**Hand-over after the visit: four-channel photoresist pump controller**

The customer builds wafer coaters and needs a bench-top electronics box that drives up to four stepper-driven dispense pumps when the coater asks for a dose. They will take 1,000 a year.

**Cables.** All enter on one face, and these plugs exist already:
- four pump cables, 9-way D-sub male
- bottle switches, 15-way D-sub male
- coater signals, 44-way high-density D-sub female
- serial line, 8P8C
- 18 V supply, 2-way latching, 4.2 mm pitch
- nozzle valves, 8-way of the same family
- earth, M5 ring

The D-subs fasten with 4-40 screws. Their hoods are 15 mm thick and as wide as the flanges. All plugs must fit at once. Power and status lights and the ratings must show on that face.

**Electrical.** The customer's supply gives 10.5 A at most. Each pump motor draws up to 1.75 A, its valve 0.3 A and its nozzle valve 0.25 A. Cable screens must reach the earth ring through less than 0.1 Ω.

**Size.** It goes on a light shelf: 300 mm wide, 300 deep and 90 high at most, over everything but the plugs, and 1.5 kg at most.

**Use.** Clean-room air at 0 to 40 °C, outside the wet compartment, wiped with a damp cloth. It must not stir up or shed particles. IP20 is enough. The case material must be UL 94 V-0.

**Handling.** People rest things on it: 100 N on the lid. A snagged cable pulls down on a pump port with 100 N. Pushing the 44-way plug home takes 80 N.

**Cost.** €200 for parts and assembly, with up to €60,000 for tooling on top.

**Who makes it.** We are a mid-sized equipment builder with board assembly, a general machine shop, sheet-metal work and a test bay. Regular suppliers cover castings, plastics, rubber, extrusions, plating, cable sets, printing and catalogue parts.

## Design

### What the brief adds up to

Four channels at 1.75 + 0.3 + 0.25 A draw 9.2 A, so the 10.5 A supply covers them with some left for logic. Most of the 189 W passes on to the pumps. The heat that stays is mainly in the stepper drivers, about 2 W each averaged over a coating cycle, or 8 W for the four. With the supply input, regulator and logic I allow about 14 W in the box. The mechanical cases are 100 N on the lid, 100 N down on a pump port and 80 N into the 44-way port.

### Nine ports on one face

In a single row, the nine connectors and the earth washer take about 283 mm edge to edge with no gaps. The case walls and panel grooves cost 23 mm of width, so a 300 mm box has 277 mm to offer. One row does not fit. Three rows would allow a narrower box, but a third row at this spacing makes it 103 mm high against 90.

Two rows fit in a case 254 mm wide. The pump sockets, supply and valve headers sit below, and the serial, bottle and coater ports above. The rows are 24.6 mm apart, which leaves 9.6 mm between 15 mm hoods. Pump ports at 35 mm pitch leave about 4 mm between hoods.

### Boards instead of wiring

Panel-mounted connectors would need a wire for each contact in use, about two thirds of the 113. At half a minute each that is 38 minutes of hand work per box, or some €30 of the €200 aim at €50 an hour. So every port is soldered to a board.

The lower row sits on a driver board and the upper row on a smaller logic board, 23 mm above it on spacers. A 2 x 18 stacking connector joins them. The drivers on their heat sinks are too tall to go under the logic board, so they stand behind it.

### Which row holds the panel

If both rows were bolted to the panel, every error between the two boards would end up in the solder joints. Only the upper D-subs are clamped, by jack posts. The lower row comes out on a tongue of the driver board through one slot, 180 x 17.5 mm, and takes its position from the board alone. The driver board's fixing holes are 3.7 mm for 2.9 mm screws, so the boards can shift 0.4 mm and follow the panel into its groove.

The panel is 1.5 mm aluminium 5052, because it has to conduct as well as carry load. It is punched and black anodised. The bare metal it needs at the earth screw and D-sub flanges isn't in the model yet. A blank panel of the same outline closes the far end.

### A snagged pump cable

The pump sockets' mouths are 36 mm in front of the first row of board screws. Five moulded rests beside the sockets start 21 mm ahead of those screws, which cuts the lever to 15 mm. The moment is then 100 x 15 = 1,500 N mm. Across one socket's pitch, less its two peg holes, the board sees 1,500 / (28.6 x 1.6² / 6) = 123 MPa. FR4 stands about three times that. But a snagged cable pulls at its hood's far end: 30 mm beyond the mouth, that reserve is gone. The sum has to be redone with the customer's hood length, and the board made thicker if too little reserve is left.

The push on the 44-way plug goes through its jack posts into the panel, which backs onto ribs in both shells.

### Earth

The M5 screw earths the panel, and through it the upper D-sub shells. The pump sockets do not touch the panel, so one lead runs from the screw to a quick-connect tab on the driver board. It is the only wire inside. At 60 mm of 1.5 mm² copper it adds 0.0175 x 0.06 / 1.5 = 0.7 mΩ, and it can carry the supply's full 10.5 A in a fault.

### Heat without a fan

A fan would stir particles and wear out. Instead each driver is screwed to its own extruded sink with upright fins. The finned side has about 127 cm² of surface. At 6 W/m²K, 2 W warms it 2 / (6 x 0.0127) = 26 K above the air around it, an estimate still to be tested.

The lid has 36 slots over the sinks. The 300 mm depth allowance leaves room for a matching set in the floor behind the driver board, which ends at 144 mm; the slots start at 148.5 mm. Air crosses the board to the fins, and the floor under the circuit stays closed.

### A moulded case

In 1 mm steel, a case this size has about 0.2 m² of sheet and weighs 1.6 kg empty, over the limit for the whole product. Aluminium sheet would pass on mass, but ten board supports, four lid fixings, the panel guides and 72 slots would all be separate operations. Moulding forms them in the shot, and the tooling allowance is there to be spent on two moulds.

Both shells are V-0 ABS with 3 mm walls, 2° draft and 1.8 mm ribs. Cross ribs 9 mm deep stiffen roof and floor. Four screws from below pull the lid's bosses onto tall posts, which set a 0.8 mm seam. Lips along the sides align the walls. Lips and posts lie off the middle, so a reversed lid stands 2.2 mm proud at the cable end and its bosses miss the screws.

### Bought parts

Connectors, jack posts, driver chips, thermal pads, lamps, spacers, screws, earth terminals and rubber feet are catalogue items. The supply header is the 13 A version, because 9 A contacts would be overloaded.

### Order of assembly

1. Screw the drivers to their sinks and the sinks to the driver board, then solder the drivers, so that tightening does not strain their pins.
2. Fit the spacers, plug on the logic board and screw it down.
3. Fit label, earth screw and lead to the panel, pass it over the connectors and fit the jack posts. Push the lead onto its tab with that corner of the board backed from below.
4. Lower this into the bottom shell and drive ten screws.
5. Add the end panel, lid, four case screws and feet.

### Check against the brief

- **Ports, all plugs at once:** met, with 4-40 jack posts at every D-sub. The supply plug's latch lies under the 44-way hood and has to be pressed from the right.
- **Lights and ratings on the cable face:** met.
- **Size:** met, at 254 wide, 262 deep over the earth screw's tip and 79 high on its feet, against 300 x 300 x 90.
- **Mass:** met by estimate, 1.25 kg against 1.5.
- **Current:** the contacts and drivers meet it by rating: supply contacts 13 A, pump contacts 5 A, valve contacts 9 A, drivers 4.5 A. The boards' copper is to be tested at full load. The installer's supply plug needs high-current contacts too.
- **Earth below 0.1 Ω:** to be tested on every unit, from the screw to each D-sub shell.
- **40 °C:** to be tested with four loads.
- **Particles:** nothing moves inside to stir them up; shedding is to be tested.
- **Damp cloth:** not shown. Drops could fall through the lid's slots onto the drivers, so wiping has to be tested.
- **IP20:** met by the openings, the widest being a gap of about 7 mm beside the supply header in the lower slot, against 12.5 mm allowed.
- **V-0 case:** the grade has yet to be chosen, and must hold V-0 at the lid's thinnest wall, 1.3 mm. ABS is attacked by resist solvents, so the box depends on staying outside the wet compartment.
- **100 N on the lid:** to be tested. I estimate 6 to 8 mm of sag, above sinks that are 11.2 mm below the roof. The lid will feel soft. Things left on it add creep, so the lasting sag and rib stress have to be worked out, and the ribs deepened if it nears the sinks.
- **100 N on a pump port and 80 N on the 44-way plug:** to be tested.
- **€200 and tooling:** not costed. Board-mounted ports, the single internal wire, moulded-in supports and catalogue parts serve it.

Two more points remain. The strips between the D-sub cut-outs and their post holes are 1.15 mm, less than the sheet's thickness, and may distort in punching, so they need a trial panel, or laser cutting instead. In service, the earth lead has to come off its tab before the panel is removed.

design.py (build123d, millimetres) builds the pieces and their assembly, and ends with product, the parts list, where each made piece names the folder of its shop programs. Its other words: bodies: what moves as one, the first standing still; joins: how the copies of a body hold; after: joints that move first; order: each copy with the way it comes from, and how far; show: about six seconds of the product at work; yearly: how many are made in a year; spec: the ratings, loads, sizes and flows of such a product; harnesses: wires and cables with their ends, holds and runs, cut to length.

FILE: design.py
"""Four-channel photoresist pump control module, 18 V DC, 10.5 A."""
from math import radians, tan

from build123d import *


# Case. x runs from its middle, y from the connector end, z from the floor.
CASE_W, CASE_D, SHELL_H, SEAM = 254, 254, 36, 0.8
SIDE_R, EDGE_R, DRAFT = 7, 2.5, 2
WINDOW_W, WINDOW_H = 231, 52
VENTS, VENT_PITCH, VENT_W, VENT_L, VENT_Y = 18, 6.2, 2.6, 53, 77
FOOT, STANCE, FOOT_X, FOOT_Y = 13, 6, 106, 17
WALL, ROOT_R, FOOT_RECESS = 3, 0.8, 0.5
RIB, RIB_DRAFT, BOSS_DRAFT, SHUTOFF_DRAFT = 1.8, 0.5, 1, 3
INLET_Y = 175  # the floor's slots lie behind the boards, and the floor under these is closed
CROSS_RIB_H, ROOF_RIB_YS, FLOOR_RIB_YS = 9, (44, 110, 165), (74, 111)
# Lips and towers lie off the middle, so that the lid fits one way only
LIP_W, LIP_H, LIP_L, LIP_Y, PLAY = 1.4, 3, 218, 121, 0.3
TOWER_X, TOWER_YS, BOSS_D, BOSS_H, BOSS_PILOT = 113, (32, 212), 7, 15, 2.8
TOWER_D, TOWER_BORE, TOWER_FLOOR, TOWER_HOLE = 13.4, 9.4, 2.5, 4.2
PILLAR_D, PILLAR_H, PILLAR_PILOT, REST_L = 6.5, 12, 2.3, 8
# The heat sinks stand between the pillars on the two floor ribs
PILLARS = [(x, y) for y in (28, FLOOR_RIB_YS[1]) for x in (-100, -33, 33, 100)] + [(x, FLOOR_RIB_YS[0]) for x in (-52, 52)]
TOWERS = [(x, y) for y in TOWER_YS for x in (-TOWER_X, TOWER_X)]
FEET = [(x, y) for y in (FOOT_Y, CASE_D - FOOT_Y) for x in (-FOOT_X, FOOT_X)]
ROOM_H = SHELL_H - WALL
TOWER_H = 2 * ROOM_H + SEAM - BOSS_H
RIM_Z = STANCE + SHELL_H
MID_Z = RIM_Z + SEAM / 2

# Panels
PANEL_Y = 4.3
PANEL_W, PANEL_H, PANEL_T, PANEL_CORNER = 245, 65.4, 1.5, 3
PANEL_BACK = PANEL_Y + PANEL_T
RIB_Y = PANEL_BACK + PLAY + RIB / 2
MOUTH_Y, MOUTH_W, MOUTH_H, MOUTH_ANGLE = 4.75, 4.7, 5, 20  # lead-in of the grooves
FORK_X, FORK_L, FORK_PLAY, LOWER_FLARE, UPPER_FLARE = 117.5, 5, 0.1, 0.25, 1.5
FORK_SEAT = ROOM_H - (PANEL_H - SEAM) / 2
FORKS = [(x, y + PANEL_T / 2) for y in (PANEL_Y, CASE_D - PANEL_BACK) for x in (-FORK_X, FORK_X)]
SLOT_X, SLOT_Z, SLOT_W, SLOT_H = -2, 27.2, 180, 17.5  # its lower edge clears pegs and solder tails
SERIAL_X, SERIAL_W, SERIAL_H = -22.3, 18, 13.4
PANEL_HOLE, CUTOUT_GROW = 3.2, 1.75
LABEL_X, LABEL_Z, LABEL_W, LABEL_H, LABEL_R, LABEL_T = -76.5, 57, 73, 18, 0.5, 0.2
EARTH_X, EARTH_Z, EARTH_HOLE = 107, 24, 5.3
NUT_H, WASHER_T = 4.7, 1

# Boards
BOARD_T, BOARD_HOLE, ACCESS_HOLE, SPRING_WASHER_T = 1.6, 3.2, 9, 0.5
PILLAR_HOLE = 3.7  # lets the boards follow the panel into its groove
DRIVER_BOARD_W, DRIVER_BOARD_FRONT, DRIVER_BOARD_BACK, TONGUE_W = 210, 13, 144, 177
LOGIC_BOARD_W, LOGIC_BOARD_BACK, SPACER_H = 188, 63, 23
SPACERS = [(x, y) for y in (28, 57) for x in (-88, 88)]
STACK_Y, STACK_WAYS, STACK_PITCH, STACK_SOCKET_H = 55, 18, 2.54, 8.5
DRIVER_Z = STANCE + WALL + PILLAR_H
DRIVER_TOP = DRIVER_Z + BOARD_T
LOGIC_Z = DRIVER_TOP + SPACER_H
LOGIC_TOP = LOGIC_Z + BOARD_T

# D-subs to IEC 60807-3, shell sizes E, A and B, with 4-40 UNC jack posts
SIZE_E, SIZE_A, SIZE_B = 24.99, 33.32, 47.04
FLANGE_OVER, FLANGE_H, FLANGE_T, AXIS_H = 5.82, 12.55, 0.8, 6.3
NOSE_UNDER, NOSE_H, NOSE_L, NOSE_R, NOSE_ANGLE = 8.66, 7.9, 6, 2.4, 10
SHELL_T, PLUG_GROW, SOCKET_DEPTH, PLUG_DEPTH = 0.6, 0.85, 12.3, 15.2
DIMPLE_PITCH, DIMPLE_Z, DIMPLE_R, DIMPLE_DEPTH = 10, 4, 1.5, 0.25
CONTACT_PITCH, CONTACT_ROWS, DENSE_PITCH, DENSE_ROWS = 2.77, 2.84, 2.29, 1.98
UNC_D, UNC_PITCH, POST_AF, POST_THREAD, POST_FLOOR = 2.85, 0.635, 4.75, 6.4, 1
LONG_POST_H, SHORT_POST_H = 6, 4.8
PUMP_X, PUMP_Y, PUMP_PITCH = -49.3, -2, 35
PUMP_XS = [PUMP_X + k * PUMP_PITCH for k in range(4)]
RESTS = [(PUMP_X + (k - 0.5) * PUMP_PITCH, RIB_Y) for k in range(5)]
BOTTLE_X, INTERFACE_X = 14.2, 66.4
LOWER_ROW, UPPER_ROW = DRIVER_TOP + AXIS_H, LOGIC_TOP + AXIS_H
LOWER_POST_XS = [x + s * SIZE_E / 2 for x in PUMP_XS for s in (-1, 1)]
UPPER_POST_XS = [x + s * size / 2 for x, size in ((BOTTLE_X, SIZE_A), (INTERFACE_X, SIZE_B)) for s in (-1, 1)]

# Latching power headers of 4.2 pitch (Mini-Fit Jr. pattern). Housing and bent tails are drawn as one block
OUTPUT_X, POWER_X, HEADER_Y = -79.7, 78.6, -5.5
HEADER_PITCH, HEADER_H, HEADER_L, CAVITY, CAVITY_DEPTH, EAR_W = 4.2, 9.6, 21, 3.7, 10, 4.5
OUTPUT_EARS, POWER_EARS = 12, 4.5  # back from the face; the output header's ears stay behind the panel

# Modular jack to IEC 60603-7 (8P8C), flush with the panel's face, and the lamps beside it
JACK_W, JACK_H, JACK_L = 16.5, 12.7, 15.75
LAMP_XS = [SERIAL_X - SIZE_E / 2, SERIAL_X + SIZE_E / 2]
LAMP_Y, LAMP_H, LAMP_BEND = 10.6, 6, 1.27  # only the dome's tip enters the panel

# Pegs that lock the connectors into the boards, measured back from each one's face
PEG_D, PEG_L, JACK_PEGS = 3, 3.5, 12.7
SOCKET_PEG, PLUG_PEG, HEADER_PEG, JACK_PEG = 9.9, 11.7, 6.6, 5.46
HEADER_TAILS, TAIL_HOLE = (13.9, 19.4), 1.8

# Stepper drivers and their heat sinks
SINK_XS, SINK_Y = [52 * (k - 1.5) for k in range(4)], 80
SINK_W, SINK_H, SINK_BASE, SINK_FEET = 50, 42, 7, 24
FINS, FIN_T, FIN_L, FIN_R = 7, 2, 18, 0.8
TAP_DEPTH, TAP_DRILL, DRILL_DEPTH = 8, 2.5, 10
CHIP_W, CHIP_H, CHIP_T, CHIP_LIFT, CHIP_HOLES, CHIP_HOLE_Z = 29.3, 15.7, 4.5, 5, 25, 16  # HZIP-25 package
CHIP_PINS = [(k, 6.2 if k % 2 else 2.2) for k in range(-12, 13)]
PAD_T = 0.3
CHIP_Y = SINK_Y - PAD_T
SINK_SCREWS = [(x + s * SINK_FEET / 2, SINK_Y + SINK_BASE / 2) for x in SINK_XS for s in (-1, 1)]

# Earth lead, from a ring lug on the stud to a quick-connect tab (IEC 61210, 6.3 x 0.8) on the driver board
LUG_D, LUG_T, LUG_NECK, LUG_L, LUG_BARREL, LUG_BORE = 9.5, 0.8, 6, 11, 3.6, 1.8
CRIMP_L, GRIP_D, GRIP_BORE, GRIP_L = 5, 4.4, 3, 3
LUG_LEAN, LUG_BEND = 20, 15  # outward, to widen the lead's bow, and off the panel, clear of the lid's groove
LUG_Y = PANEL_BACK + WASHER_T
LUG_ARM = Pos(Y=LUG_NECK) * Rot(X=-LUG_BEND)
LUG_MOUTH = LUG_ARM * Pos(0, LUG_L, -LUG_BARREL / 2) * Rot(X=-90)
TAB_X, TAB_Y = 99, 18  # beside the logic board, open from above
TAB_W, TAB_T, TAB_L, TAB_CHAMFER, DETENT_D, DETENT_Z = 6.3, 0.8, 8, 1, 1.7, 6
TAB_BASE_W, TAB_BASE_H, TAB_PITCH, TAB_PIN_W, TAB_PIN_L, TAB_HOLE = 7.6, 2.5, 5.08, 1, 3.5, 1.5
LEAD_L, CONTACT_Z = 60, 8.5  # free length between the crimps; the seated receptacle's contact over the board

FROM_EDGE = (Align.CENTER, Align.MIN)
STANDING = (Align.CENTER, Align.CENTER, Align.MIN)
HANGING = (Align.CENTER, Align.CENTER, Align.MAX)
INSIDE = Plane((0, 0, ROOM_H), x_dir=(-1, 0, 0), z_dir=(0, 0, -1))
OUTSIDE = INSIDE.offset(-WALL)


def end_edges(solid):
    """The edges round both end faces, but for the rim."""
    faces = solid.faces().sort_by(Axis.Y)
    return [edge for edge in faces[0].edges() + faces[-1].edges() if edge.center().Z > 1]


def tub(inset=0):
    """A shell's drafted body, with its rim on z = 0; inset by the wall, its room."""
    with BuildPart() as body:
        with BuildSketch(), Locations((0, CASE_D / 2)):
            Rectangle(CASE_W - 2 * inset, CASE_D - 2 * inset)
        extrude(amount=SHELL_H - inset, taper=DRAFT)
        fillet(body.edges().filter_by(Axis.Y).group_by(Axis.Z)[-1], SIDE_R - inset)
        fillet(end_edges(body.part), ROOT_R if inset else EDGE_R)
    return body.part


def forks(flare):
    """Narrow ribs across the grooves. The lower ones hold a panel upright, and the upper ones close on its top edge."""
    with BuildPart() as ribs:
        with BuildSketch(INSIDE), Locations(FORKS):
            Rectangle(RIB, FORK_L)
        extrude(amount=ROOM_H, taper=RIB_DRAFT)
        with BuildSketch(INSIDE.offset(FORK_SEAT)), Locations(FORKS):
            Rectangle(2 * RIB, PANEL_T + FORK_PLAY)
        extrude(amount=ROOM_H, taper=-flare, mode=Mode.SUBTRACT)
    return ribs.part


def cross_ribs(ys):
    """They stiffen a roof or floor from wall to wall."""
    with BuildPart() as ribs:
        with BuildSketch(INSIDE), Locations([(0, y) for y in ys]):
            Rectangle(CASE_W, RIB)
        extrude(amount=CROSS_RIB_H, taper=RIB_DRAFT)
        add(tub(WALL / 2), mode=Mode.INTERSECT)
    return ribs.part


def plain_shell(vent_y, flare):
    """What both shells share: walls, panel grooves, end windows and vents."""
    with BuildPart() as shell:
        add(tub())
        with BuildPart(mode=Mode.SUBTRACT) as room:
            add(tub(WALL))
            with BuildSketch(INSIDE), Locations((0, RIB_Y), (0, CASE_D - RIB_Y)):
                Rectangle(CASE_W, RIB)
            extrude(amount=ROOM_H, taper=RIB_DRAFT, mode=Mode.SUBTRACT)
            fillet(end_edges(room.solids().sort_by(Axis.Y)[1]), ROOT_R)
        add(forks(flare))
        with BuildSketch(), Locations((0, MOUTH_Y), (0, CASE_D - MOUTH_Y)):
            Rectangle(CASE_W - 2 * (WALL + PLAY), MOUTH_W)
        extrude(amount=MOUTH_H, taper=MOUTH_ANGLE, mode=Mode.SUBTRACT)
        with BuildSketch(Plane.XZ):
            Trapezoid(WINDOW_W, (WINDOW_H - SEAM) / 2, 90 - DRAFT, align=FROM_EDGE)
        extrude(amount=-CASE_D, mode=Mode.SUBTRACT)
        bank_x = (VENTS + 1) * VENT_PITCH / 2
        with BuildSketch(Plane.XY.offset(ROOM_H)), Locations((-bank_x, vent_y), (bank_x, vent_y)):
            with GridLocations(VENT_PITCH, 0, VENTS, 1):
                Rectangle(VENT_W, VENT_L)
        extrude(amount=WALL, taper=SHUTOFF_DRAFT, mode=Mode.SUBTRACT)
    return shell.part


def roots(shell):
    """Where the round bosses meet a shell's floor."""
    return shell.edges().filter_by(GeomType.CIRCLE).filter_by_position(Axis.Z, ROOM_H - 0.01, ROOM_H + 0.01)


def make_top_shell():
    with BuildPart() as shell:
        add(plain_shell(VENT_Y, UPPER_FLARE))
        with BuildSketch(), Locations((0, LIP_Y)):  # rebates for the lips
            Rectangle(CASE_W - 2 * (WALL - LIP_W - PLAY), LIP_L + 2 * PLAY)
        extrude(amount=LIP_H - SEAM + PLAY, taper=DRAFT, mode=Mode.SUBTRACT)
        with BuildSketch(INSIDE), Locations(TOWERS):
            Circle(BOSS_D / 2)
        extrude(amount=BOSS_H, taper=RIB_DRAFT)
        fillet(roots(shell), ROOT_R)
        add(cross_ribs(ROOF_RIB_YS))
        with BuildSketch(INSIDE.offset(BOSS_H)), Locations(TOWERS):
            Circle(BOSS_PILOT / 2)
        extrude(amount=-BOSS_H, taper=RIB_DRAFT, mode=Mode.SUBTRACT)
    return shell.part


def underside_pockets():
    """The wells of the case screws and the recesses of the feet."""
    with BuildPart() as pockets:
        with BuildSketch(OUTSIDE), Locations(TOWERS):
            Circle(TOWER_BORE / 2)
        extrude(amount=WALL + TOWER_H - TOWER_FLOOR, taper=BOSS_DRAFT)
        with BuildSketch(OUTSIDE), Locations(FEET):
            RectangleRounded(FOOT + 1, FOOT + 1, 1)
        extrude(amount=FOOT_RECESS, taper=SHUTOFF_DRAFT)
    return pockets.part


def make_bottom_shell():
    with BuildPart() as shell:
        add(plain_shell(INLET_Y, LOWER_FLARE))  # its vents let the cooling air in
        with BuildSketch(INSIDE.offset(ROOM_H)), Locations((0, LIP_Y)):
            with GridLocations(CASE_W - 2 * WALL + LIP_W, 0, 2, 1):
                Rectangle(LIP_W, LIP_L)
        extrude(amount=LIP_H, taper=DRAFT)
        with BuildSketch(INSIDE), Locations(TOWERS):
            Circle(TOWER_D / 2)
        extrude(amount=TOWER_H, taper=BOSS_DRAFT)
        with BuildSketch(INSIDE), Locations(PILLARS):
            Circle(PILLAR_D / 2)
        extrude(amount=PILLAR_H, taper=BOSS_DRAFT)
        fillet(roots(shell), ROOT_R)
        add(cross_ribs(FLOOR_RIB_YS))
        with BuildSketch(INSIDE), Locations(RESTS):  # rests that carry the board beside each pump socket
            Rectangle(RIB, REST_L, align=FROM_EDGE)
        extrude(amount=PILLAR_H, taper=RIB_DRAFT)
        add(underside_pockets(), mode=Mode.SUBTRACT)
        with Locations(TOWERS):
            Hole(TOWER_HOLE / 2)
        with BuildSketch(INSIDE.offset(PILLAR_H)), Locations(PILLARS):
            Circle(PILLAR_PILOT / 2)
        extrude(amount=-PILLAR_H, taper=RIB_DRAFT, mode=Mode.SUBTRACT)
    return shell.part


def d_outline(size, grow=0):
    """The D of a socket's nose, grown all round."""
    height = NOSE_H - 2 * NOSE_R
    top = (size - NOSE_UNDER) / 2 - NOSE_R
    bottom = top - height * tan(radians(NOSE_ANGLE))
    with BuildSketch() as outline:
        Polygon((-bottom, -height / 2), (bottom, -height / 2), (top, height / 2), (-top, height / 2), align=None)
        offset(amount=NOSE_R + grow)
    return outline.sketch


def make_end_panel():
    with BuildPart() as panel:
        with BuildSketch() as outline:
            Rectangle(PANEL_W, PANEL_H)
            chamfer(outline.vertices(), PANEL_CORNER)
        extrude(amount=PANEL_T)
    return panel.part


def make_connector_panel():
    with BuildPart() as panel:
        add(make_end_panel())
        with BuildSketch(Plane((0, -MID_Z, 0))):
            with Locations((SLOT_X, SLOT_Z)):
                Rectangle(SLOT_W, SLOT_H)
            with Locations((SERIAL_X, UPPER_ROW)):
                Rectangle(SERIAL_W, SERIAL_H)
            with Locations((BOTTLE_X, UPPER_ROW)):
                add(d_outline(SIZE_A, CUTOUT_GROW))
            with Locations((INTERFACE_X, UPPER_ROW)):
                add(d_outline(SIZE_B, CUTOUT_GROW))
            with Locations([(x, UPPER_ROW) for x in LAMP_XS + UPPER_POST_XS]):
                Circle(PANEL_HOLE / 2)
            with Locations((EARTH_X, EARTH_Z)):
                Circle(EARTH_HOLE / 2)
        extrude(amount=PANEL_T, mode=Mode.SUBTRACT)
    return panel.part


def make_rating_label():
    with BuildPart() as label:
        with BuildSketch():
            RectangleRounded(LABEL_W, LABEL_H, LABEL_R)
        extrude(amount=LABEL_T)
    return label.part


def make_driver_board():
    """Its tongue carries the lower connectors out through the panel's slot."""
    with BuildPart() as board:
        with BuildSketch() as outline:
            with Locations((0, DRIVER_BOARD_FRONT)):
                Rectangle(DRIVER_BOARD_W, DRIVER_BOARD_BACK - DRIVER_BOARD_FRONT, align=FROM_EDGE)
            with Locations((SLOT_X, PUMP_Y)):
                Rectangle(TONGUE_W, DRIVER_BOARD_FRONT - PUMP_Y, align=FROM_EDGE)
            fillet(outline.vertices(), 1)
            with Locations(PILLARS):
                Circle(PILLAR_HOLE / 2, mode=Mode.SUBTRACT)
            with Locations(SPACERS + SINK_SCREWS + [(x, PUMP_Y + SOCKET_PEG) for x in LOWER_POST_XS]):
                Circle(BOARD_HOLE / 2, mode=Mode.SUBTRACT)
            for x, columns in ((OUTPUT_X, 4), (POWER_X, 1)):
                with Locations((x, HEADER_Y + HEADER_PEG)), GridLocations((columns - 1) * HEADER_PITCH, 0, 2, 1):
                    Circle(PEG_D / 2, mode=Mode.SUBTRACT)
                with Locations([(x, HEADER_Y + back) for back in HEADER_TAILS]), GridLocations(HEADER_PITCH, 0, columns, 1):
                    Circle(TAIL_HOLE / 2, mode=Mode.SUBTRACT)
            with Locations((TAB_X, TAB_Y)), GridLocations(TAB_PITCH, 0, 2, 1):
                Circle(TAB_HOLE / 2, mode=Mode.SUBTRACT)
        extrude(amount=BOARD_T)
    return board.part


def make_logic_board():
    """Two holes let a screwdriver through to the screws beneath it."""
    front = PANEL_BACK + FLANGE_T
    peg_holes = [(x, PANEL_BACK + back) for x, back in zip(UPPER_POST_XS, 2 * [SOCKET_PEG] + 2 * [PLUG_PEG])]
    peg_holes += [(SERIAL_X + s * JACK_PEGS / 2, PANEL_Y + JACK_PEG) for s in (-1, 1)]
    with BuildPart() as board:
        with BuildSketch():
            with Locations((0, front)):
                RectangleRounded(LOGIC_BOARD_W, LOGIC_BOARD_BACK - front, 1, align=FROM_EDGE)
            with Locations(SPACERS + peg_holes):
                Circle(BOARD_HOLE / 2, mode=Mode.SUBTRACT)
            with Locations(PILLARS[1:3]):
                Circle(ACCESS_HOLE / 2, mode=Mode.SUBTRACT)
        extrude(amount=BOARD_T)
    return board.part


def sink_profile():
    with BuildSketch() as profile:
        Rectangle(SINK_W, SINK_BASE, align=FROM_EDGE)
        with GridLocations((SINK_W - FIN_T) / (FINS - 1), 0, FINS, 1):
            Rectangle(FIN_T, SINK_BASE + FIN_L, align=FROM_EDGE)
        fillet(profile.vertices(), FIN_R)
    return profile.sketch


def make_heat_sink():
    with BuildPart() as sink:
        extrude(sink_profile(), SINK_H)
        with Locations(Plane.XZ), Locations((0, CHIP_HOLE_Z)), GridLocations(CHIP_HOLES, 0, 2, 1):
            Hole(3 / 2)
        with Locations((0, SINK_BASE / 2)), GridLocations(SINK_FEET, 0, 2, 1):
            Hole(3 / 2, TAP_DEPTH)
            Hole(TAP_DRILL / 2, DRILL_DEPTH)
    return sink.part


# Bought parts. Connectors face +z, with y up; solder tails and the sockets' spring contacts are left off
def pegs(below, back, spacing):
    with BuildPart() as pair:
        with BuildSketch(Plane.XZ.offset(below)), Locations((0, -back)), GridLocations(spacing, 0, 2, 1):
            Circle(PEG_D / 2)
        extrude(amount=PEG_L)
    return pair.part


def make_dsub_shell(size, grow=0):
    with BuildPart() as shell:
        with BuildSketch():
            RectangleRounded(size + FLANGE_OVER, FLANGE_H, 1.2)
        extrude(amount=-FLANGE_T)
        extrude(d_outline(size, grow), NOSE_L)
        fillet(shell.faces().filter_by(Axis.Z).sort_by(Axis.Z)[1].inner_wires()[0].edges(), 0.6)
        extrude(d_outline(size, grow - SHELL_T), NOSE_L, both=True, mode=Mode.SUBTRACT)
        with GridLocations(size, 0, 2, 1):
            Hole(PANEL_HOLE / 2)
    return shell.part


def make_plug_shell():
    """With earthing dimples along both flanks; their bumps inside are left off"""
    across = NOSE_H + 2 * (PLUG_GROW + DIMPLE_R - DIMPLE_DEPTH)
    with BuildPart() as shell:
        add(make_dsub_shell(SIZE_B, PLUG_GROW))
        with Locations((0, 0, DIMPLE_Z)), GridLocations(DIMPLE_PITCH, across, 3, 2):
            Sphere(DIMPLE_R, mode=Mode.SUBTRACT)
    return shell.part


def contacts(rows, pitch, spacing):
    return [((k - (n - 1) / 2) * pitch + shift, ((len(rows) - 1) / 2 - row) * spacing)
            for row, (n, shift) in enumerate(rows) for k in range(n)]


PLUG_PINS = contacts([(15, DENSE_PITCH / 4), (15, -DENSE_PITCH / 4), (14, -DENSE_PITCH / 4)], DENSE_PITCH, DENSE_ROWS)


def dsub_body(size, depth, peg):
    """The right-angle housing behind the flange, with its two 4-40 nuts."""
    with BuildPart() as body:
        with Locations((0, 0, -FLANGE_T)):
            Box(size + FLANGE_OVER, 2 * AXIS_H, depth, align=HANGING)
        with GridLocations(size, 0, 2, 1):
            Hole(UNC_D / 2, POST_THREAD + 2)
        add(pegs(AXIS_H, peg, size))
    return body.part


def make_socket_insert(size, ways):
    with BuildPart() as insert:
        add(dsub_body(size, SOCKET_DEPTH, SOCKET_PEG))
        with BuildSketch(Plane.XY.offset(-FLANGE_T)):
            add(d_outline(size, -SHELL_T))
            with Locations(contacts([(ways // 2 + 1, 0), (ways // 2, 0)], CONTACT_PITCH, CONTACT_ROWS)):
                Circle(0.55, mode=Mode.SUBTRACT)
        extrude(amount=FLANGE_T + NOSE_L)
        chamfer([w.edge() for w in insert.faces().sort_by(Axis.Z)[-1].inner_wires()], 0.3)
    return insert.part


def make_plug_insert():
    with BuildPart() as insert:
        add(dsub_body(SIZE_B, PLUG_DEPTH, PLUG_PEG))
        extrude(d_outline(SIZE_B, PLUG_GROW - SHELL_T), -FLANGE_T)
    return insert.part


def make_plug_pins():
    with BuildPart() as pins:
        with Locations(PLUG_PINS):
            Cylinder(0.38, NOSE_L - 0.7, align=STANDING)
        fillet(pins.edges().group_by(Axis.Z)[-1], 0.3)
    return pins.part


def make_header(columns, ear_back):
    """Two rows of cavities, a latch ramp on top and two slotted ears. Chamfered: circuit 2 of two; 2, 3, 5 and 8 of eight."""
    width = HEADER_H + (columns - 2) * HEADER_PITCH
    with BuildPart() as header:
        Box(width, HEADER_H, HEADER_L, align=HANGING)
        with BuildSketch() as cavities:
            with GridLocations(HEADER_PITCH, HEADER_PITCH, columns, 2):
                Rectangle(CAVITY, CAVITY)
            keyed = [column.sort_by(Axis.Y)[1 - (k + 1) // 2 % 2] for k, column in enumerate(cavities.faces().group_by(Axis.X))]
            chamfer([v for face in keyed for v in face.vertices().group_by(Axis.Y)[0]], 0.8)
        extrude(amount=-CAVITY_DEPTH, mode=Mode.SUBTRACT)
        with Locations((0, 0, -CAVITY_DEPTH)), GridLocations(HEADER_PITCH, HEADER_PITCH, columns, 2):
            Box(1.14, 1.14, 7, align=STANDING)
        with BuildSketch(Plane.YZ), Locations((HEADER_H / 2, -1)):
            Polygon((0, 0), (0, -3.4), (1.4, -3.4), (1.4, -2.6), align=None)
        extrude(amount=1.7, both=True)
        with BuildSketch(Plane.XY.offset(-ear_back)):
            RectangleRounded(width + 2 * EAR_W, 8.6, 2)
            with GridLocations(0, 3.5, 1, 2):
                Rectangle(width + 5.6, 0.7, mode=Mode.SUBTRACT)
            Rectangle(width, HEADER_H, mode=Mode.SUBTRACT)
        extrude(amount=-2)
        add(pegs(HEADER_H / 2, HEADER_PEG, (columns - 1) * HEADER_PITCH))
    return header.part


def make_serial_jack():
    with BuildPart() as jack:
        Box(JACK_W, JACK_H, JACK_L, align=(*FROM_EDGE, Align.MAX))
        with BuildSketch(), Locations((0, 1.4)):  # latch up, away from the pump plugs
            for width, height in ((11.9, 6.9), (6.3, 8.5), (4.1, 10.3)):
                Rectangle(width, height, align=FROM_EDGE)
        extrude(amount=-14, mode=Mode.SUBTRACT)
        add(pegs(0, JACK_PEG, JACK_PEGS))
    return jack.part


def make_lamp():
    with BuildPart() as lamp:
        Cylinder(1.5, 5.3, align=STANDING)
        fillet(lamp.edges().sort_by(Axis.Z)[-1], 1.4)
        Cylinder(1.9, 1, align=STANDING)
        with GridLocations(2.54, 0, 2, 1):
            Box(0.5, 0.5, LAMP_BEND, align=HANGING)
            with Locations((0, -LAMP_H / 2, -LAMP_BEND)):
                Box(0.5, LAMP_H, 0.5)
    return lamp.part


def make_stepper_driver():
    with BuildPart() as driver:
        with Locations((0, CHIP_LIFT + CHIP_H / 2)):
            Box(CHIP_W, CHIP_H, CHIP_T, align=STANDING)
        with Locations((0, CHIP_HOLE_Z)), GridLocations(CHIP_HOLES, 0, 2, 1):
            Hole(3.2 / 2)
        with Locations([(x, CHIP_LIFT / 2, row) for x, row in CHIP_PINS]):
            Box(0.6, CHIP_LIFT, 0.5)
        with Locations([(x, CHIP_LIFT, row) for x, row in CHIP_PINS[1::2]]):
            Box(0.6, 0.5, CHIP_T, align=HANGING)
    return driver.part


def make_thermal_pad():
    with BuildPart() as pad:
        with Locations((0, CHIP_LIFT + CHIP_H / 2)):
            Box(CHIP_W + 3, CHIP_H + 3, PAD_T, align=STANDING)
        with Locations((0, CHIP_HOLE_Z)), GridLocations(CHIP_HOLES, 0, 2, 1):
            Hole(3.2 / 2)
    return pad.part


def make_stack_header():
    with BuildPart() as header:
        with Locations((0, 0, 0), (0, 0, SPACER_H - STACK_SOCKET_H - 3)):
            Box(STACK_WAYS * STACK_PITCH, 2 * STACK_PITCH, 2.5, align=STANDING)
        with GridLocations(STACK_PITCH, STACK_PITCH, STACK_WAYS, 2):
            Box(0.64, 0.64, SPACER_H - 3, align=STANDING)
    return header.part


def make_stack_socket():
    with BuildPart() as socket:
        Box(STACK_WAYS * STACK_PITCH, 2 * STACK_PITCH, STACK_SOCKET_H, align=HANGING)
        with Locations((0, 0, -2)), GridLocations(STACK_PITCH, STACK_PITCH, STACK_WAYS, 2):
            Box(0.7, 0.7, STACK_SOCKET_H, align=HANGING, mode=Mode.SUBTRACT)
    return socket.part


def make_hexagon(flats, height, bore):
    """A nut or a tapped spacer."""
    with BuildPart() as nut:
        Cylinder(0.58 * flats, height, align=STANDING)
        chamfer(nut.edges().filter_by(GeomType.CIRCLE), 0.09 * flats)
        with BuildSketch():
            RegularPolygon(flats / 2, 6, major_radius=False, rotation=30)
            Circle(bore / 2, mode=Mode.SUBTRACT)
        extrude(amount=height, mode=Mode.INTERSECT)
    return nut.part


def make_jack_post(height):
    with BuildPart() as post:
        add(make_hexagon(POST_AF, height, UNC_D))
        with Locations((0, 0, -POST_THREAD)):
            Cylinder(UNC_D / 2, POST_THREAD + POST_FLOOR, align=STANDING)
    return post.part


def make_screw(d, length, head_d, head_h):
    """Pan head with a cross recess."""
    with BuildPart() as screw:
        Cylinder(head_d / 2, head_h, align=STANDING)
        fillet(screw.edges().sort_by(Axis.Z)[-1], head_h / 2)
        Cylinder(d / 2, length, align=HANGING)
        chamfer(screw.edges().sort_by(Axis.Z)[0], d / 8)
        with BuildSketch(Plane.XY.offset(head_h)):
            Rectangle(d, d / 4)
            Rectangle(d / 4, d)
        extrude(amount=-head_h * 0.6, mode=Mode.SUBTRACT)
    return screw.part


def make_spring_washer():
    """A wave washer, pressed flat by its screw."""
    with BuildPart() as washer:
        Cylinder(3.5, SPRING_WASHER_T, align=STANDING)
        Hole(3.2 / 2)
    return washer.part


def make_toothed_washer():
    with BuildPart() as washer:
        with BuildSketch():
            Circle(5)
            Circle(EARTH_HOLE / 2, mode=Mode.SUBTRACT)
            with PolarLocations(5, 10):
                Rectangle(2.4, 1.2, mode=Mode.SUBTRACT)
        extrude(amount=WASHER_T)
    return washer.part


def make_earth_lug():
    """On its angled arm one crimp takes the conductor, and a second grips the insulation."""
    with BuildPart() as lug:
        with BuildSketch():
            Circle(LUG_D / 2)
            Rectangle(LUG_BARREL, LUG_NECK, align=FROM_EDGE)
            Circle(EARTH_HOLE / 2, mode=Mode.SUBTRACT)
        with BuildSketch(LUG_ARM):
            Rectangle(LUG_BARREL, LUG_L - GRIP_L, align=FROM_EDGE)
        extrude(amount=-LUG_T)
        for start, outside, bore, length in ((GRIP_L, LUG_BARREL, LUG_BORE, CRIMP_L), (0, GRIP_D, GRIP_BORE, GRIP_L)):
            with BuildSketch(Plane(LUG_MOUTH).offset(-start)):
                Circle(outside / 2)
                Circle(bore / 2, mode=Mode.SUBTRACT)
            extrude(amount=-length)
    return lug.part


def make_earth_tab():
    """Its base stands on the board and takes the push; the receptacle catches in its hole."""
    with BuildPart() as tab:
        with BuildSketch(Plane.XZ) as outline:
            Rectangle(TAB_W, TAB_BASE_H + TAB_L, align=FROM_EDGE)
            chamfer(outline.vertices().group_by(Axis.Y)[-1], TAB_CHAMFER)
            Rectangle(TAB_BASE_W, TAB_BASE_H, align=FROM_EDGE)
            with Locations((0, -TAB_PIN_L)), GridLocations(TAB_PITCH, 0, 2, 1):
                Rectangle(TAB_PIN_W, TAB_PIN_L, align=FROM_EDGE)
            with Locations((0, DETENT_Z)):
                Circle(DETENT_D / 2, mode=Mode.SUBTRACT)
        extrude(amount=TAB_T / 2, both=True)
    return tab.part


def make_foot():
    with BuildPart() as foot:
        with BuildSketch():
            RectangleRounded(FOOT, FOOT, 1)
        extrude(amount=STANCE + FOOT_RECESS, taper=DRAFT)
    return foot.part


def facing(x, y, z):
    return Location((x, y, z), (90, 0, 0))


def flipped(x, y, z):
    return Location((x, y, z), (0, 180, 0))


LUG_SEAT = facing(EARTH_X, LUG_Y, EARTH_Z) * Rot(Z=-LUG_LEAN)

if __name__ == "__main__":
    pump_shell, pump_insert = make_dsub_shell(SIZE_E), make_socket_insert(SIZE_E, 9)
    long_post, short_post = make_jack_post(LONG_POST_H), make_jack_post(SHORT_POST_H)
    sink, driver, lamp, foot = make_heat_sink(), make_stepper_driver(), make_lamp(), make_foot()
    spacer, nut, washer = make_hexagon(5.5, SPACER_H, 3), make_hexagon(8, NUT_H, 5), make_toothed_washer()
    m3x8, m3x10 = make_screw(3, 8, 5.6, 2.4), make_screw(3, 10, 5.6, 2.4)
    board_screw, case_screw = make_screw(2.9, 9.5, 5.5, 2.4), make_screw(3.5, 13, 6.6, 2.9)
    earth_screw, spring_washer = make_screw(5, 16, 9.5, 3.7), make_spring_washer()
    board_seats = [flipped(x, y, DRIVER_Z) for x, y in SINK_SCREWS + SPACERS] + [Location((x, y, LOGIC_TOP)) for x, y in SPACERS]
    driver_seats = [facing(x + s * CHIP_HOLES / 2, CHIP_Y - CHIP_T, DRIVER_TOP + CHIP_HOLE_Z) for x in SINK_XS for s in (-1, 1)]
    assembly = Compound(children=[
        flipped(0, 0, RIM_Z) * make_bottom_shell(),  # Bottom shell-1
        Location((0, 0, RIM_Z + SEAM)) * make_top_shell(),  # Top shell-1
        facing(0, PANEL_BACK, MID_Z) * make_connector_panel(),  # Connector panel-1
        facing(0, CASE_D - PANEL_Y, MID_Z) * make_end_panel(),  # End panel-1
        facing(LABEL_X, PANEL_Y, LABEL_Z) * make_rating_label(),  # Rating label-1
        Location((0, 0, DRIVER_Z)) * make_driver_board(),  # Driver board-1
        Location((0, 0, LOGIC_Z)) * make_logic_board(),  # Logic board-1
        *[Location((x, SINK_Y, DRIVER_TOP)) * sink for x in SINK_XS],  # Heat sink
        *[facing(x, SINK_Y, DRIVER_TOP) * make_thermal_pad() for x in SINK_XS],  # Thermal pad
        *[facing(x, CHIP_Y, DRIVER_TOP) * driver for x in SINK_XS],  # Stepper driver
        *[facing(x, PUMP_Y, LOWER_ROW) * pump_shell for x in PUMP_XS],  # Pump socket shell
        *[facing(x, PUMP_Y, LOWER_ROW) * pump_insert for x in PUMP_XS],  # Pump socket
        facing(BOTTLE_X, PANEL_BACK, UPPER_ROW) * make_dsub_shell(SIZE_A),  # Bottle socket shell-1
        facing(BOTTLE_X, PANEL_BACK, UPPER_ROW) * make_socket_insert(SIZE_A, 15),  # Bottle socket-1
        facing(INTERFACE_X, PANEL_BACK, UPPER_ROW) * make_plug_shell(),  # Interface plug shell-1
        facing(INTERFACE_X, PANEL_BACK, UPPER_ROW) * make_plug_insert(),  # Interface plug-1
        facing(INTERFACE_X, PANEL_BACK, UPPER_ROW) * make_plug_pins(),  # Interface plug pins-1
        facing(OUTPUT_X, HEADER_Y, DRIVER_TOP + HEADER_H / 2) * make_header(4, OUTPUT_EARS),  # Output header-1
        facing(POWER_X, HEADER_Y, DRIVER_TOP + HEADER_H / 2) * make_header(1, POWER_EARS),  # Power header-1
        facing(SERIAL_X, PANEL_Y, LOGIC_TOP) * make_serial_jack(),  # Serial jack-1
        facing(LAMP_XS[0], LAMP_Y, LOGIC_TOP + LAMP_H) * lamp,  # Power LED-1
        facing(LAMP_XS[1], LAMP_Y, LOGIC_TOP + LAMP_H) * lamp,  # Status LED-1
        Location((0, STACK_Y, DRIVER_TOP)) * make_stack_header(),  # Stack header-1
        Location((0, STACK_Y, LOGIC_Z)) * make_stack_socket(),  # Stack socket-1
        *[facing(x, PUMP_Y, LOWER_ROW) * long_post for x in LOWER_POST_XS],  # Long jack post
        *[facing(x, PANEL_Y, UPPER_ROW) * short_post for x in UPPER_POST_XS],  # Short jack post
        Location((EARTH_X, LUG_Y + LUG_T, EARTH_Z), (-90, 0, 0)) * earth_screw,  # Earth screw-1
        LUG_SEAT * make_earth_lug(),  # Earth lug-1
        Location((TAB_X, TAB_Y, DRIVER_TOP)) * make_earth_tab(),  # Earth tab-1
        *[facing(EARTH_X, y, EARTH_Z) * washer for y in (LUG_Y, PANEL_Y - NUT_H)],  # Toothed washer
        *[facing(EARTH_X, y, EARTH_Z) * nut for y in (PANEL_Y, PANEL_Y - NUT_H - WASHER_T)],  # Earth nut
        *[Location((x, y, DRIVER_TOP)) * spacer for x, y in SPACERS],  # Spacer
        *[seat * spring_washer for seat in board_seats + driver_seats],  # Spring washer
        *[seat * Pos(Z=SPRING_WASHER_T) * m3x8 for seat in board_seats],  # Screw
        *[seat * Pos(Z=SPRING_WASHER_T) * m3x10 for seat in driver_seats],  # Driver screw
        *[Location((x, y, DRIVER_TOP)) * board_screw for x, y in PILLARS],  # Board screw
        *[flipped(x, y, STANCE + WALL + TOWER_H - TOWER_FLOOR) * case_screw for x, y in TOWERS],  # Case screw
        *[flipped(x, y, STANCE + FOOT_RECESS) * foot for x, y in FEET],  # Foot
    ])


def copies(name, last, first=1):
    return [f"{name}-{k}" for k in range(first, last + 1)]


def put(names, way, travel):
    return {"put": names, "from": way, "travel": travel}


def unc(male, start, end, x=0):
    return {"male": male, "d": UNC_D, "pitch": UNC_PITCH, "from": [x, 0, start], "to": [x, 0, end]}


def dsub(name, sold_as, size, grams):
    nuts = [unc(False, -FLANGE_T, -POST_THREAD - 2, s * size / 2) for s in (-1, 1)]
    return {name: {"bought": sold_as, "material": "PBT-GF30 V0", "finish": "#26262b plastic", "grams": grams, "threads": nuts},
            f"{name} shell": {"bought": sold_as, "material": "steel DC01", "finish": "tin"}}


def jack_post(height):
    return {"bought": f"D-sub jack post 4-40 UNC, hexagon {POST_AF} x {height}", "material": "brass C360", "finish": "nickel",
            "threads": [unc(True, 0, -POST_THREAD), unc(False, height, POST_FLOOR)]}


ABOVE, BELOW, FRONT, BEHIND = [0, 0, 1], [0, 0, -1], [0, -1, 0], [0, 1, 0]
BEIGE, IVORY, ANODISED = "#b3b093 plastic", "#e2dfc6 plastic", "black anodised"
PLUG = "D-sub connector HD-44 male, right angle, 3 A"
HEADERS = ["Output header-1", "Power header-1", "Stack header-1", "Earth tab-1"]
ON_LOGIC_BOARD = ["Bottle socket-1", "Interface plug-1", "Serial jack-1", "Power LED-1", "Status LED-1"]
LEAD_START = Plane(LUG_SEAT * LUG_MOUTH)

product = {
    "name": "Photoresist pump control module",
    "yearly": 1000,
    "pieces": {
        "Bottom shell": {"folder": "bottom_shell", "material": "ABS V0", "finish": BEIGE},
        "Top shell": {"folder": "top_shell", "material": "ABS V0", "finish": BEIGE},
        "Connector panel": {"folder": "connector_panel", "material": "aluminium 5052-H32", "finish": ANODISED},
        "End panel": {"folder": "end_panel", "material": "aluminium 5052-H32", "finish": ANODISED},
        "Rating label": {"folder": "rating_label", "material": "PET", "finish": "#d5d8d2 plastic"},
        # The boards' finish is their solder mask
        "Driver board": {"folder": "driver_board", "material": "FR4", "finish": "#173a26 plastic"},
        "Logic board": {"folder": "logic_board", "material": "FR4", "finish": "#173a26 plastic"},
        "Heat sink": {"folder": "heat_sink", "material": "aluminium 6063-T6", "finish": ANODISED},
        "Stepper driver": {"bought": "stepper driver IC TB6600HG, HZIP-25, 4.5 A, loss 2 W", "finish": "black plastic", "grams": 8},
        "Thermal pad": {"bought": "thermal pad for HZIP-25, 0.3 thick, self-adhesive", "material": "silicone", "finish": "grey rubber"},
        **dsub("Pump socket", "D-sub connector DE-9 female, right angle, 5 A", SIZE_E, 6),
        **dsub("Bottle socket", "D-sub connector DA-15 female, right angle, 5 A", SIZE_A, 8),
        **dsub("Interface plug", PLUG, SIZE_B, 12),
        "Interface plug pins": {"bought": PLUG, "material": "phosphor bronze", "finish": "gold"},
        "Output header": {"bought": "latching power connector 2 x 4, pitch 4.2, right angle, 9 A", "finish": IVORY, "grams": 5},
        "Power header": {"bought": "latching power connector 2 x 1, pitch 4.2, right angle, 13 A", "finish": IVORY, "grams": 2},
        "Serial jack": {"bought": "modular jack RJ45 8P8C, right angle, latch up", "finish": "black plastic", "grams": 3},
        "Power LED": {"bought": "green LED 3 mm, 2 V 0.02 W, right-angle leads", "finish": "#12281a plastic", "grams": 0.2},
        "Status LED": {"bought": "amber LED 3 mm, 2 V 0.02 W, right-angle leads", "finish": "#b87840 plastic", "grams": 0.2},
        "Stack header": {"bought": "board stacking header 2 x 18, pitch 2.54, 20 high", "finish": "black plastic", "grams": 3},
        "Stack socket": {"bought": "pin socket 2 x 18, pitch 2.54", "finish": "black plastic", "grams": 2},
        "Long jack post": jack_post(LONG_POST_H),
        "Short jack post": jack_post(SHORT_POST_H),
        "Earth screw": {"bought": "ISO7045 M5x16", "finish": "stainless steel"},
        "Earth nut": {"bought": "ISO4032 M5", "finish": "stainless steel"},
        "Toothed washer": {"bought": "toothed lock washer DIN 6797 A 5.3", "material": "stainless steel 304", "finish": "stainless steel"},
        "Earth lug": {"bought": "crimp ring terminal M5, angled, with insulation grip, 1 to 2.5 mm2", "material": "copper", "finish": "tin"},
        "Earth tab": {"bought": "quick-connect tab terminal 6.3 x 0.8, upright, solder pins 5.08 apart, 15 A", "material": "brass C260", "finish": "tin"},
        "Spacer": {"bought": "hexagon spacer M3 x 23, female both ends", "material": "brass C360", "finish": "nickel",
                   "threads": [{"male": False, "d": 3, "pitch": 0.5, "from": [0, 0, 0], "to": [0, 0, SPACER_H]}]},
        "Spring washer": {"bought": "DIN137 M3"},
        "Screw": {"bought": "ISO7045 M3x8"},
        "Driver screw": {"bought": "ISO7045 M3x10"},
        "Board screw": {"bought": "TAPPING 2.9x9.5"},
        "Case screw": {"bought": "TAPPING 3.5x13"},
        "Foot": {"bought": "self-adhesive rubber foot 13 x 13 x 6.5", "material": "rubber", "finish": "black rubber"},
    },
    "bodies": {"case": []},
    "joins": [*[[c, "Driver board-1", "solder"] for c in HEADERS + copies("Pump socket", 4) + copies("Stepper driver", 4)],
              *[[c, "Logic board-1", "solder"] for c in ON_LOGIC_BOARD + ["Stack socket-1"]],
              # Feet, pads and label stick by their own adhesive, and the drivers' screws clamp the pads
              *[[c, "Bottom shell-1", "glue"] for c in copies("Foot", 4)],
              *[[pad, sink, "glue"] for pad, sink in zip(copies("Thermal pad", 4), copies("Heat sink", 4))],
              ["Rating label-1", "Connector panel-1", "glue"]],
    # The only wire inside: every port is soldered to a board, and the boards plug into each other.
    # It comes with the panel and is plugged before the boards go into the case, with the tab's corner backed from below.
    # It carries nothing in use, and bears the supply's whole current in a fault
    "harnesses": [{
        "name": "Earth lead", "after": "Earth nut-1",
        "ends": {"stud": {"on": "Earth screw-1", "drawn": "Earth lug-1", "by": "ring M5",
                          "at": list(LEAD_START.origin), "out": list(LEAD_START.z_dir), "row": BEHIND},
                 "tab": {"on": "Earth tab-1", "by": "spade 6.3", "after": "Long jack post-8",
                         "at": [TAB_X, TAB_Y, DRIVER_TOP + CONTACT_Z], "out": ABOVE, "row": [1, 0, 0]}},
        "runs": [["stud", LEAD_L, "tab"]],
        "wires": [["EARTH", "stud.1", "tab.1", "1.5 mm2 green-yellow flex", 10.5]]}],
    "order": [
        {"group": "drivers", "steps": [
            {"put": copies("Heat sink", 4)},
            put(copies("Thermal pad", 4), FRONT, 20),
            put(copies("Stepper driver", 4), FRONT, 20),
            put(copies("Spring washer", 24, 17), FRONT, 20),
            put(copies("Driver screw", 8), FRONT, 20)]},
        {"group": "logic", "steps": [
            {"put": ["Logic board-1"]},
            put(ON_LOGIC_BOARD + ["Bottle socket shell-1", "Interface plug shell-1", "Interface plug pins-1"], ABOVE, 20),
            put(["Stack socket-1"], BELOW, 20)]},
        {"group": "panel", "steps": [
            {"put": ["Connector panel-1"]},
            put(["Rating label-1"], FRONT, 10),
            put(["Toothed washer-1"], BEHIND, 10),
            put(["Earth lug-1"], BEHIND, 10),
            put(["Earth screw-1"], BEHIND, 25),
            put(["Earth nut-1"], FRONT, 20),
            put(["Toothed washer-2"], FRONT, 20),
            put(["Earth nut-2"], FRONT, 20)]},
        {"group": "electronics", "steps": [
            {"put": ["Driver board-1"]},
            put(copies("Pump socket", 4) + copies("Pump socket shell", 4), ABOVE, 20),
            put(HEADERS, ABOVE, 20),
            put(["@drivers"], ABOVE, 30),  # soldered only after the sinks are screwed down
            put(copies("Spacer", 4), ABOVE, 50),
            put(copies("Spring washer", 12), BELOW, 15),
            put(copies("Screw", 12), BELOW, 15),
            put(["@logic"], ABOVE, 40),
            put(copies("Spring washer", 16, 13), ABOVE, 30),
            put(copies("Screw", 16, 13), ABOVE, 30),
            put(["@panel"], FRONT, 25),
            put(copies("Short jack post", 4) + copies("Long jack post", 8), FRONT, 25)]},
        {"put": ["Bottom shell-1"]},
        put(["@electronics"], ABOVE, 70),
        put(copies("Board screw", len(PILLARS)), ABOVE, 70),
        put(["End panel-1"], ABOVE, 70),
        put(["Top shell-1"], ABOVE, 45),
        put(copies("Case screw", 4), BELOW, 75),
        put(copies("Foot", 4), BELOW, 10)],
    "show": [{"light": False, "seconds": 1}, {"light": True, "seconds": 5}],
    "spec": {
        "volts": 18, "watts": 189,  # the inlet's rating: all but about 14 W goes on to pumps and valves
        "vacuum": [], "wetted": [], "meets": [], "flows": [],  # every port is electrical
        "ip": 20, "range_c": [0, 40], "grams": 1250, "size": [CASE_W, None, RIM_Z + SEAM + SHELL_H],
        "loads": [{"on": "Pump socket-2", "newtons": 30, "way": BEHIND}, {"on": "Interface plug-1", "newtons": 80, "way": BEHIND},
                  {"on": "Pump socket-4", "newtons": 100, "way": BELOW}, {"on": "Top shell-1", "newtons": 100, "way": BELOW}],
        "mates": [*[[c, "D-sub DE-9 female"] for c in copies("Pump socket shell", 4)],
                  ["Bottle socket shell-1", "D-sub DA-15 female"], ["Interface plug shell-1", "D-sub HD-44 male"],
                  ["Serial jack-1", "RJ45"], ["Output header-1", "Mini-Fit 2x4"], ["Power header-1", "Mini-Fit 2x1"],
                  ["Earth screw-1", "M5"]]},
}
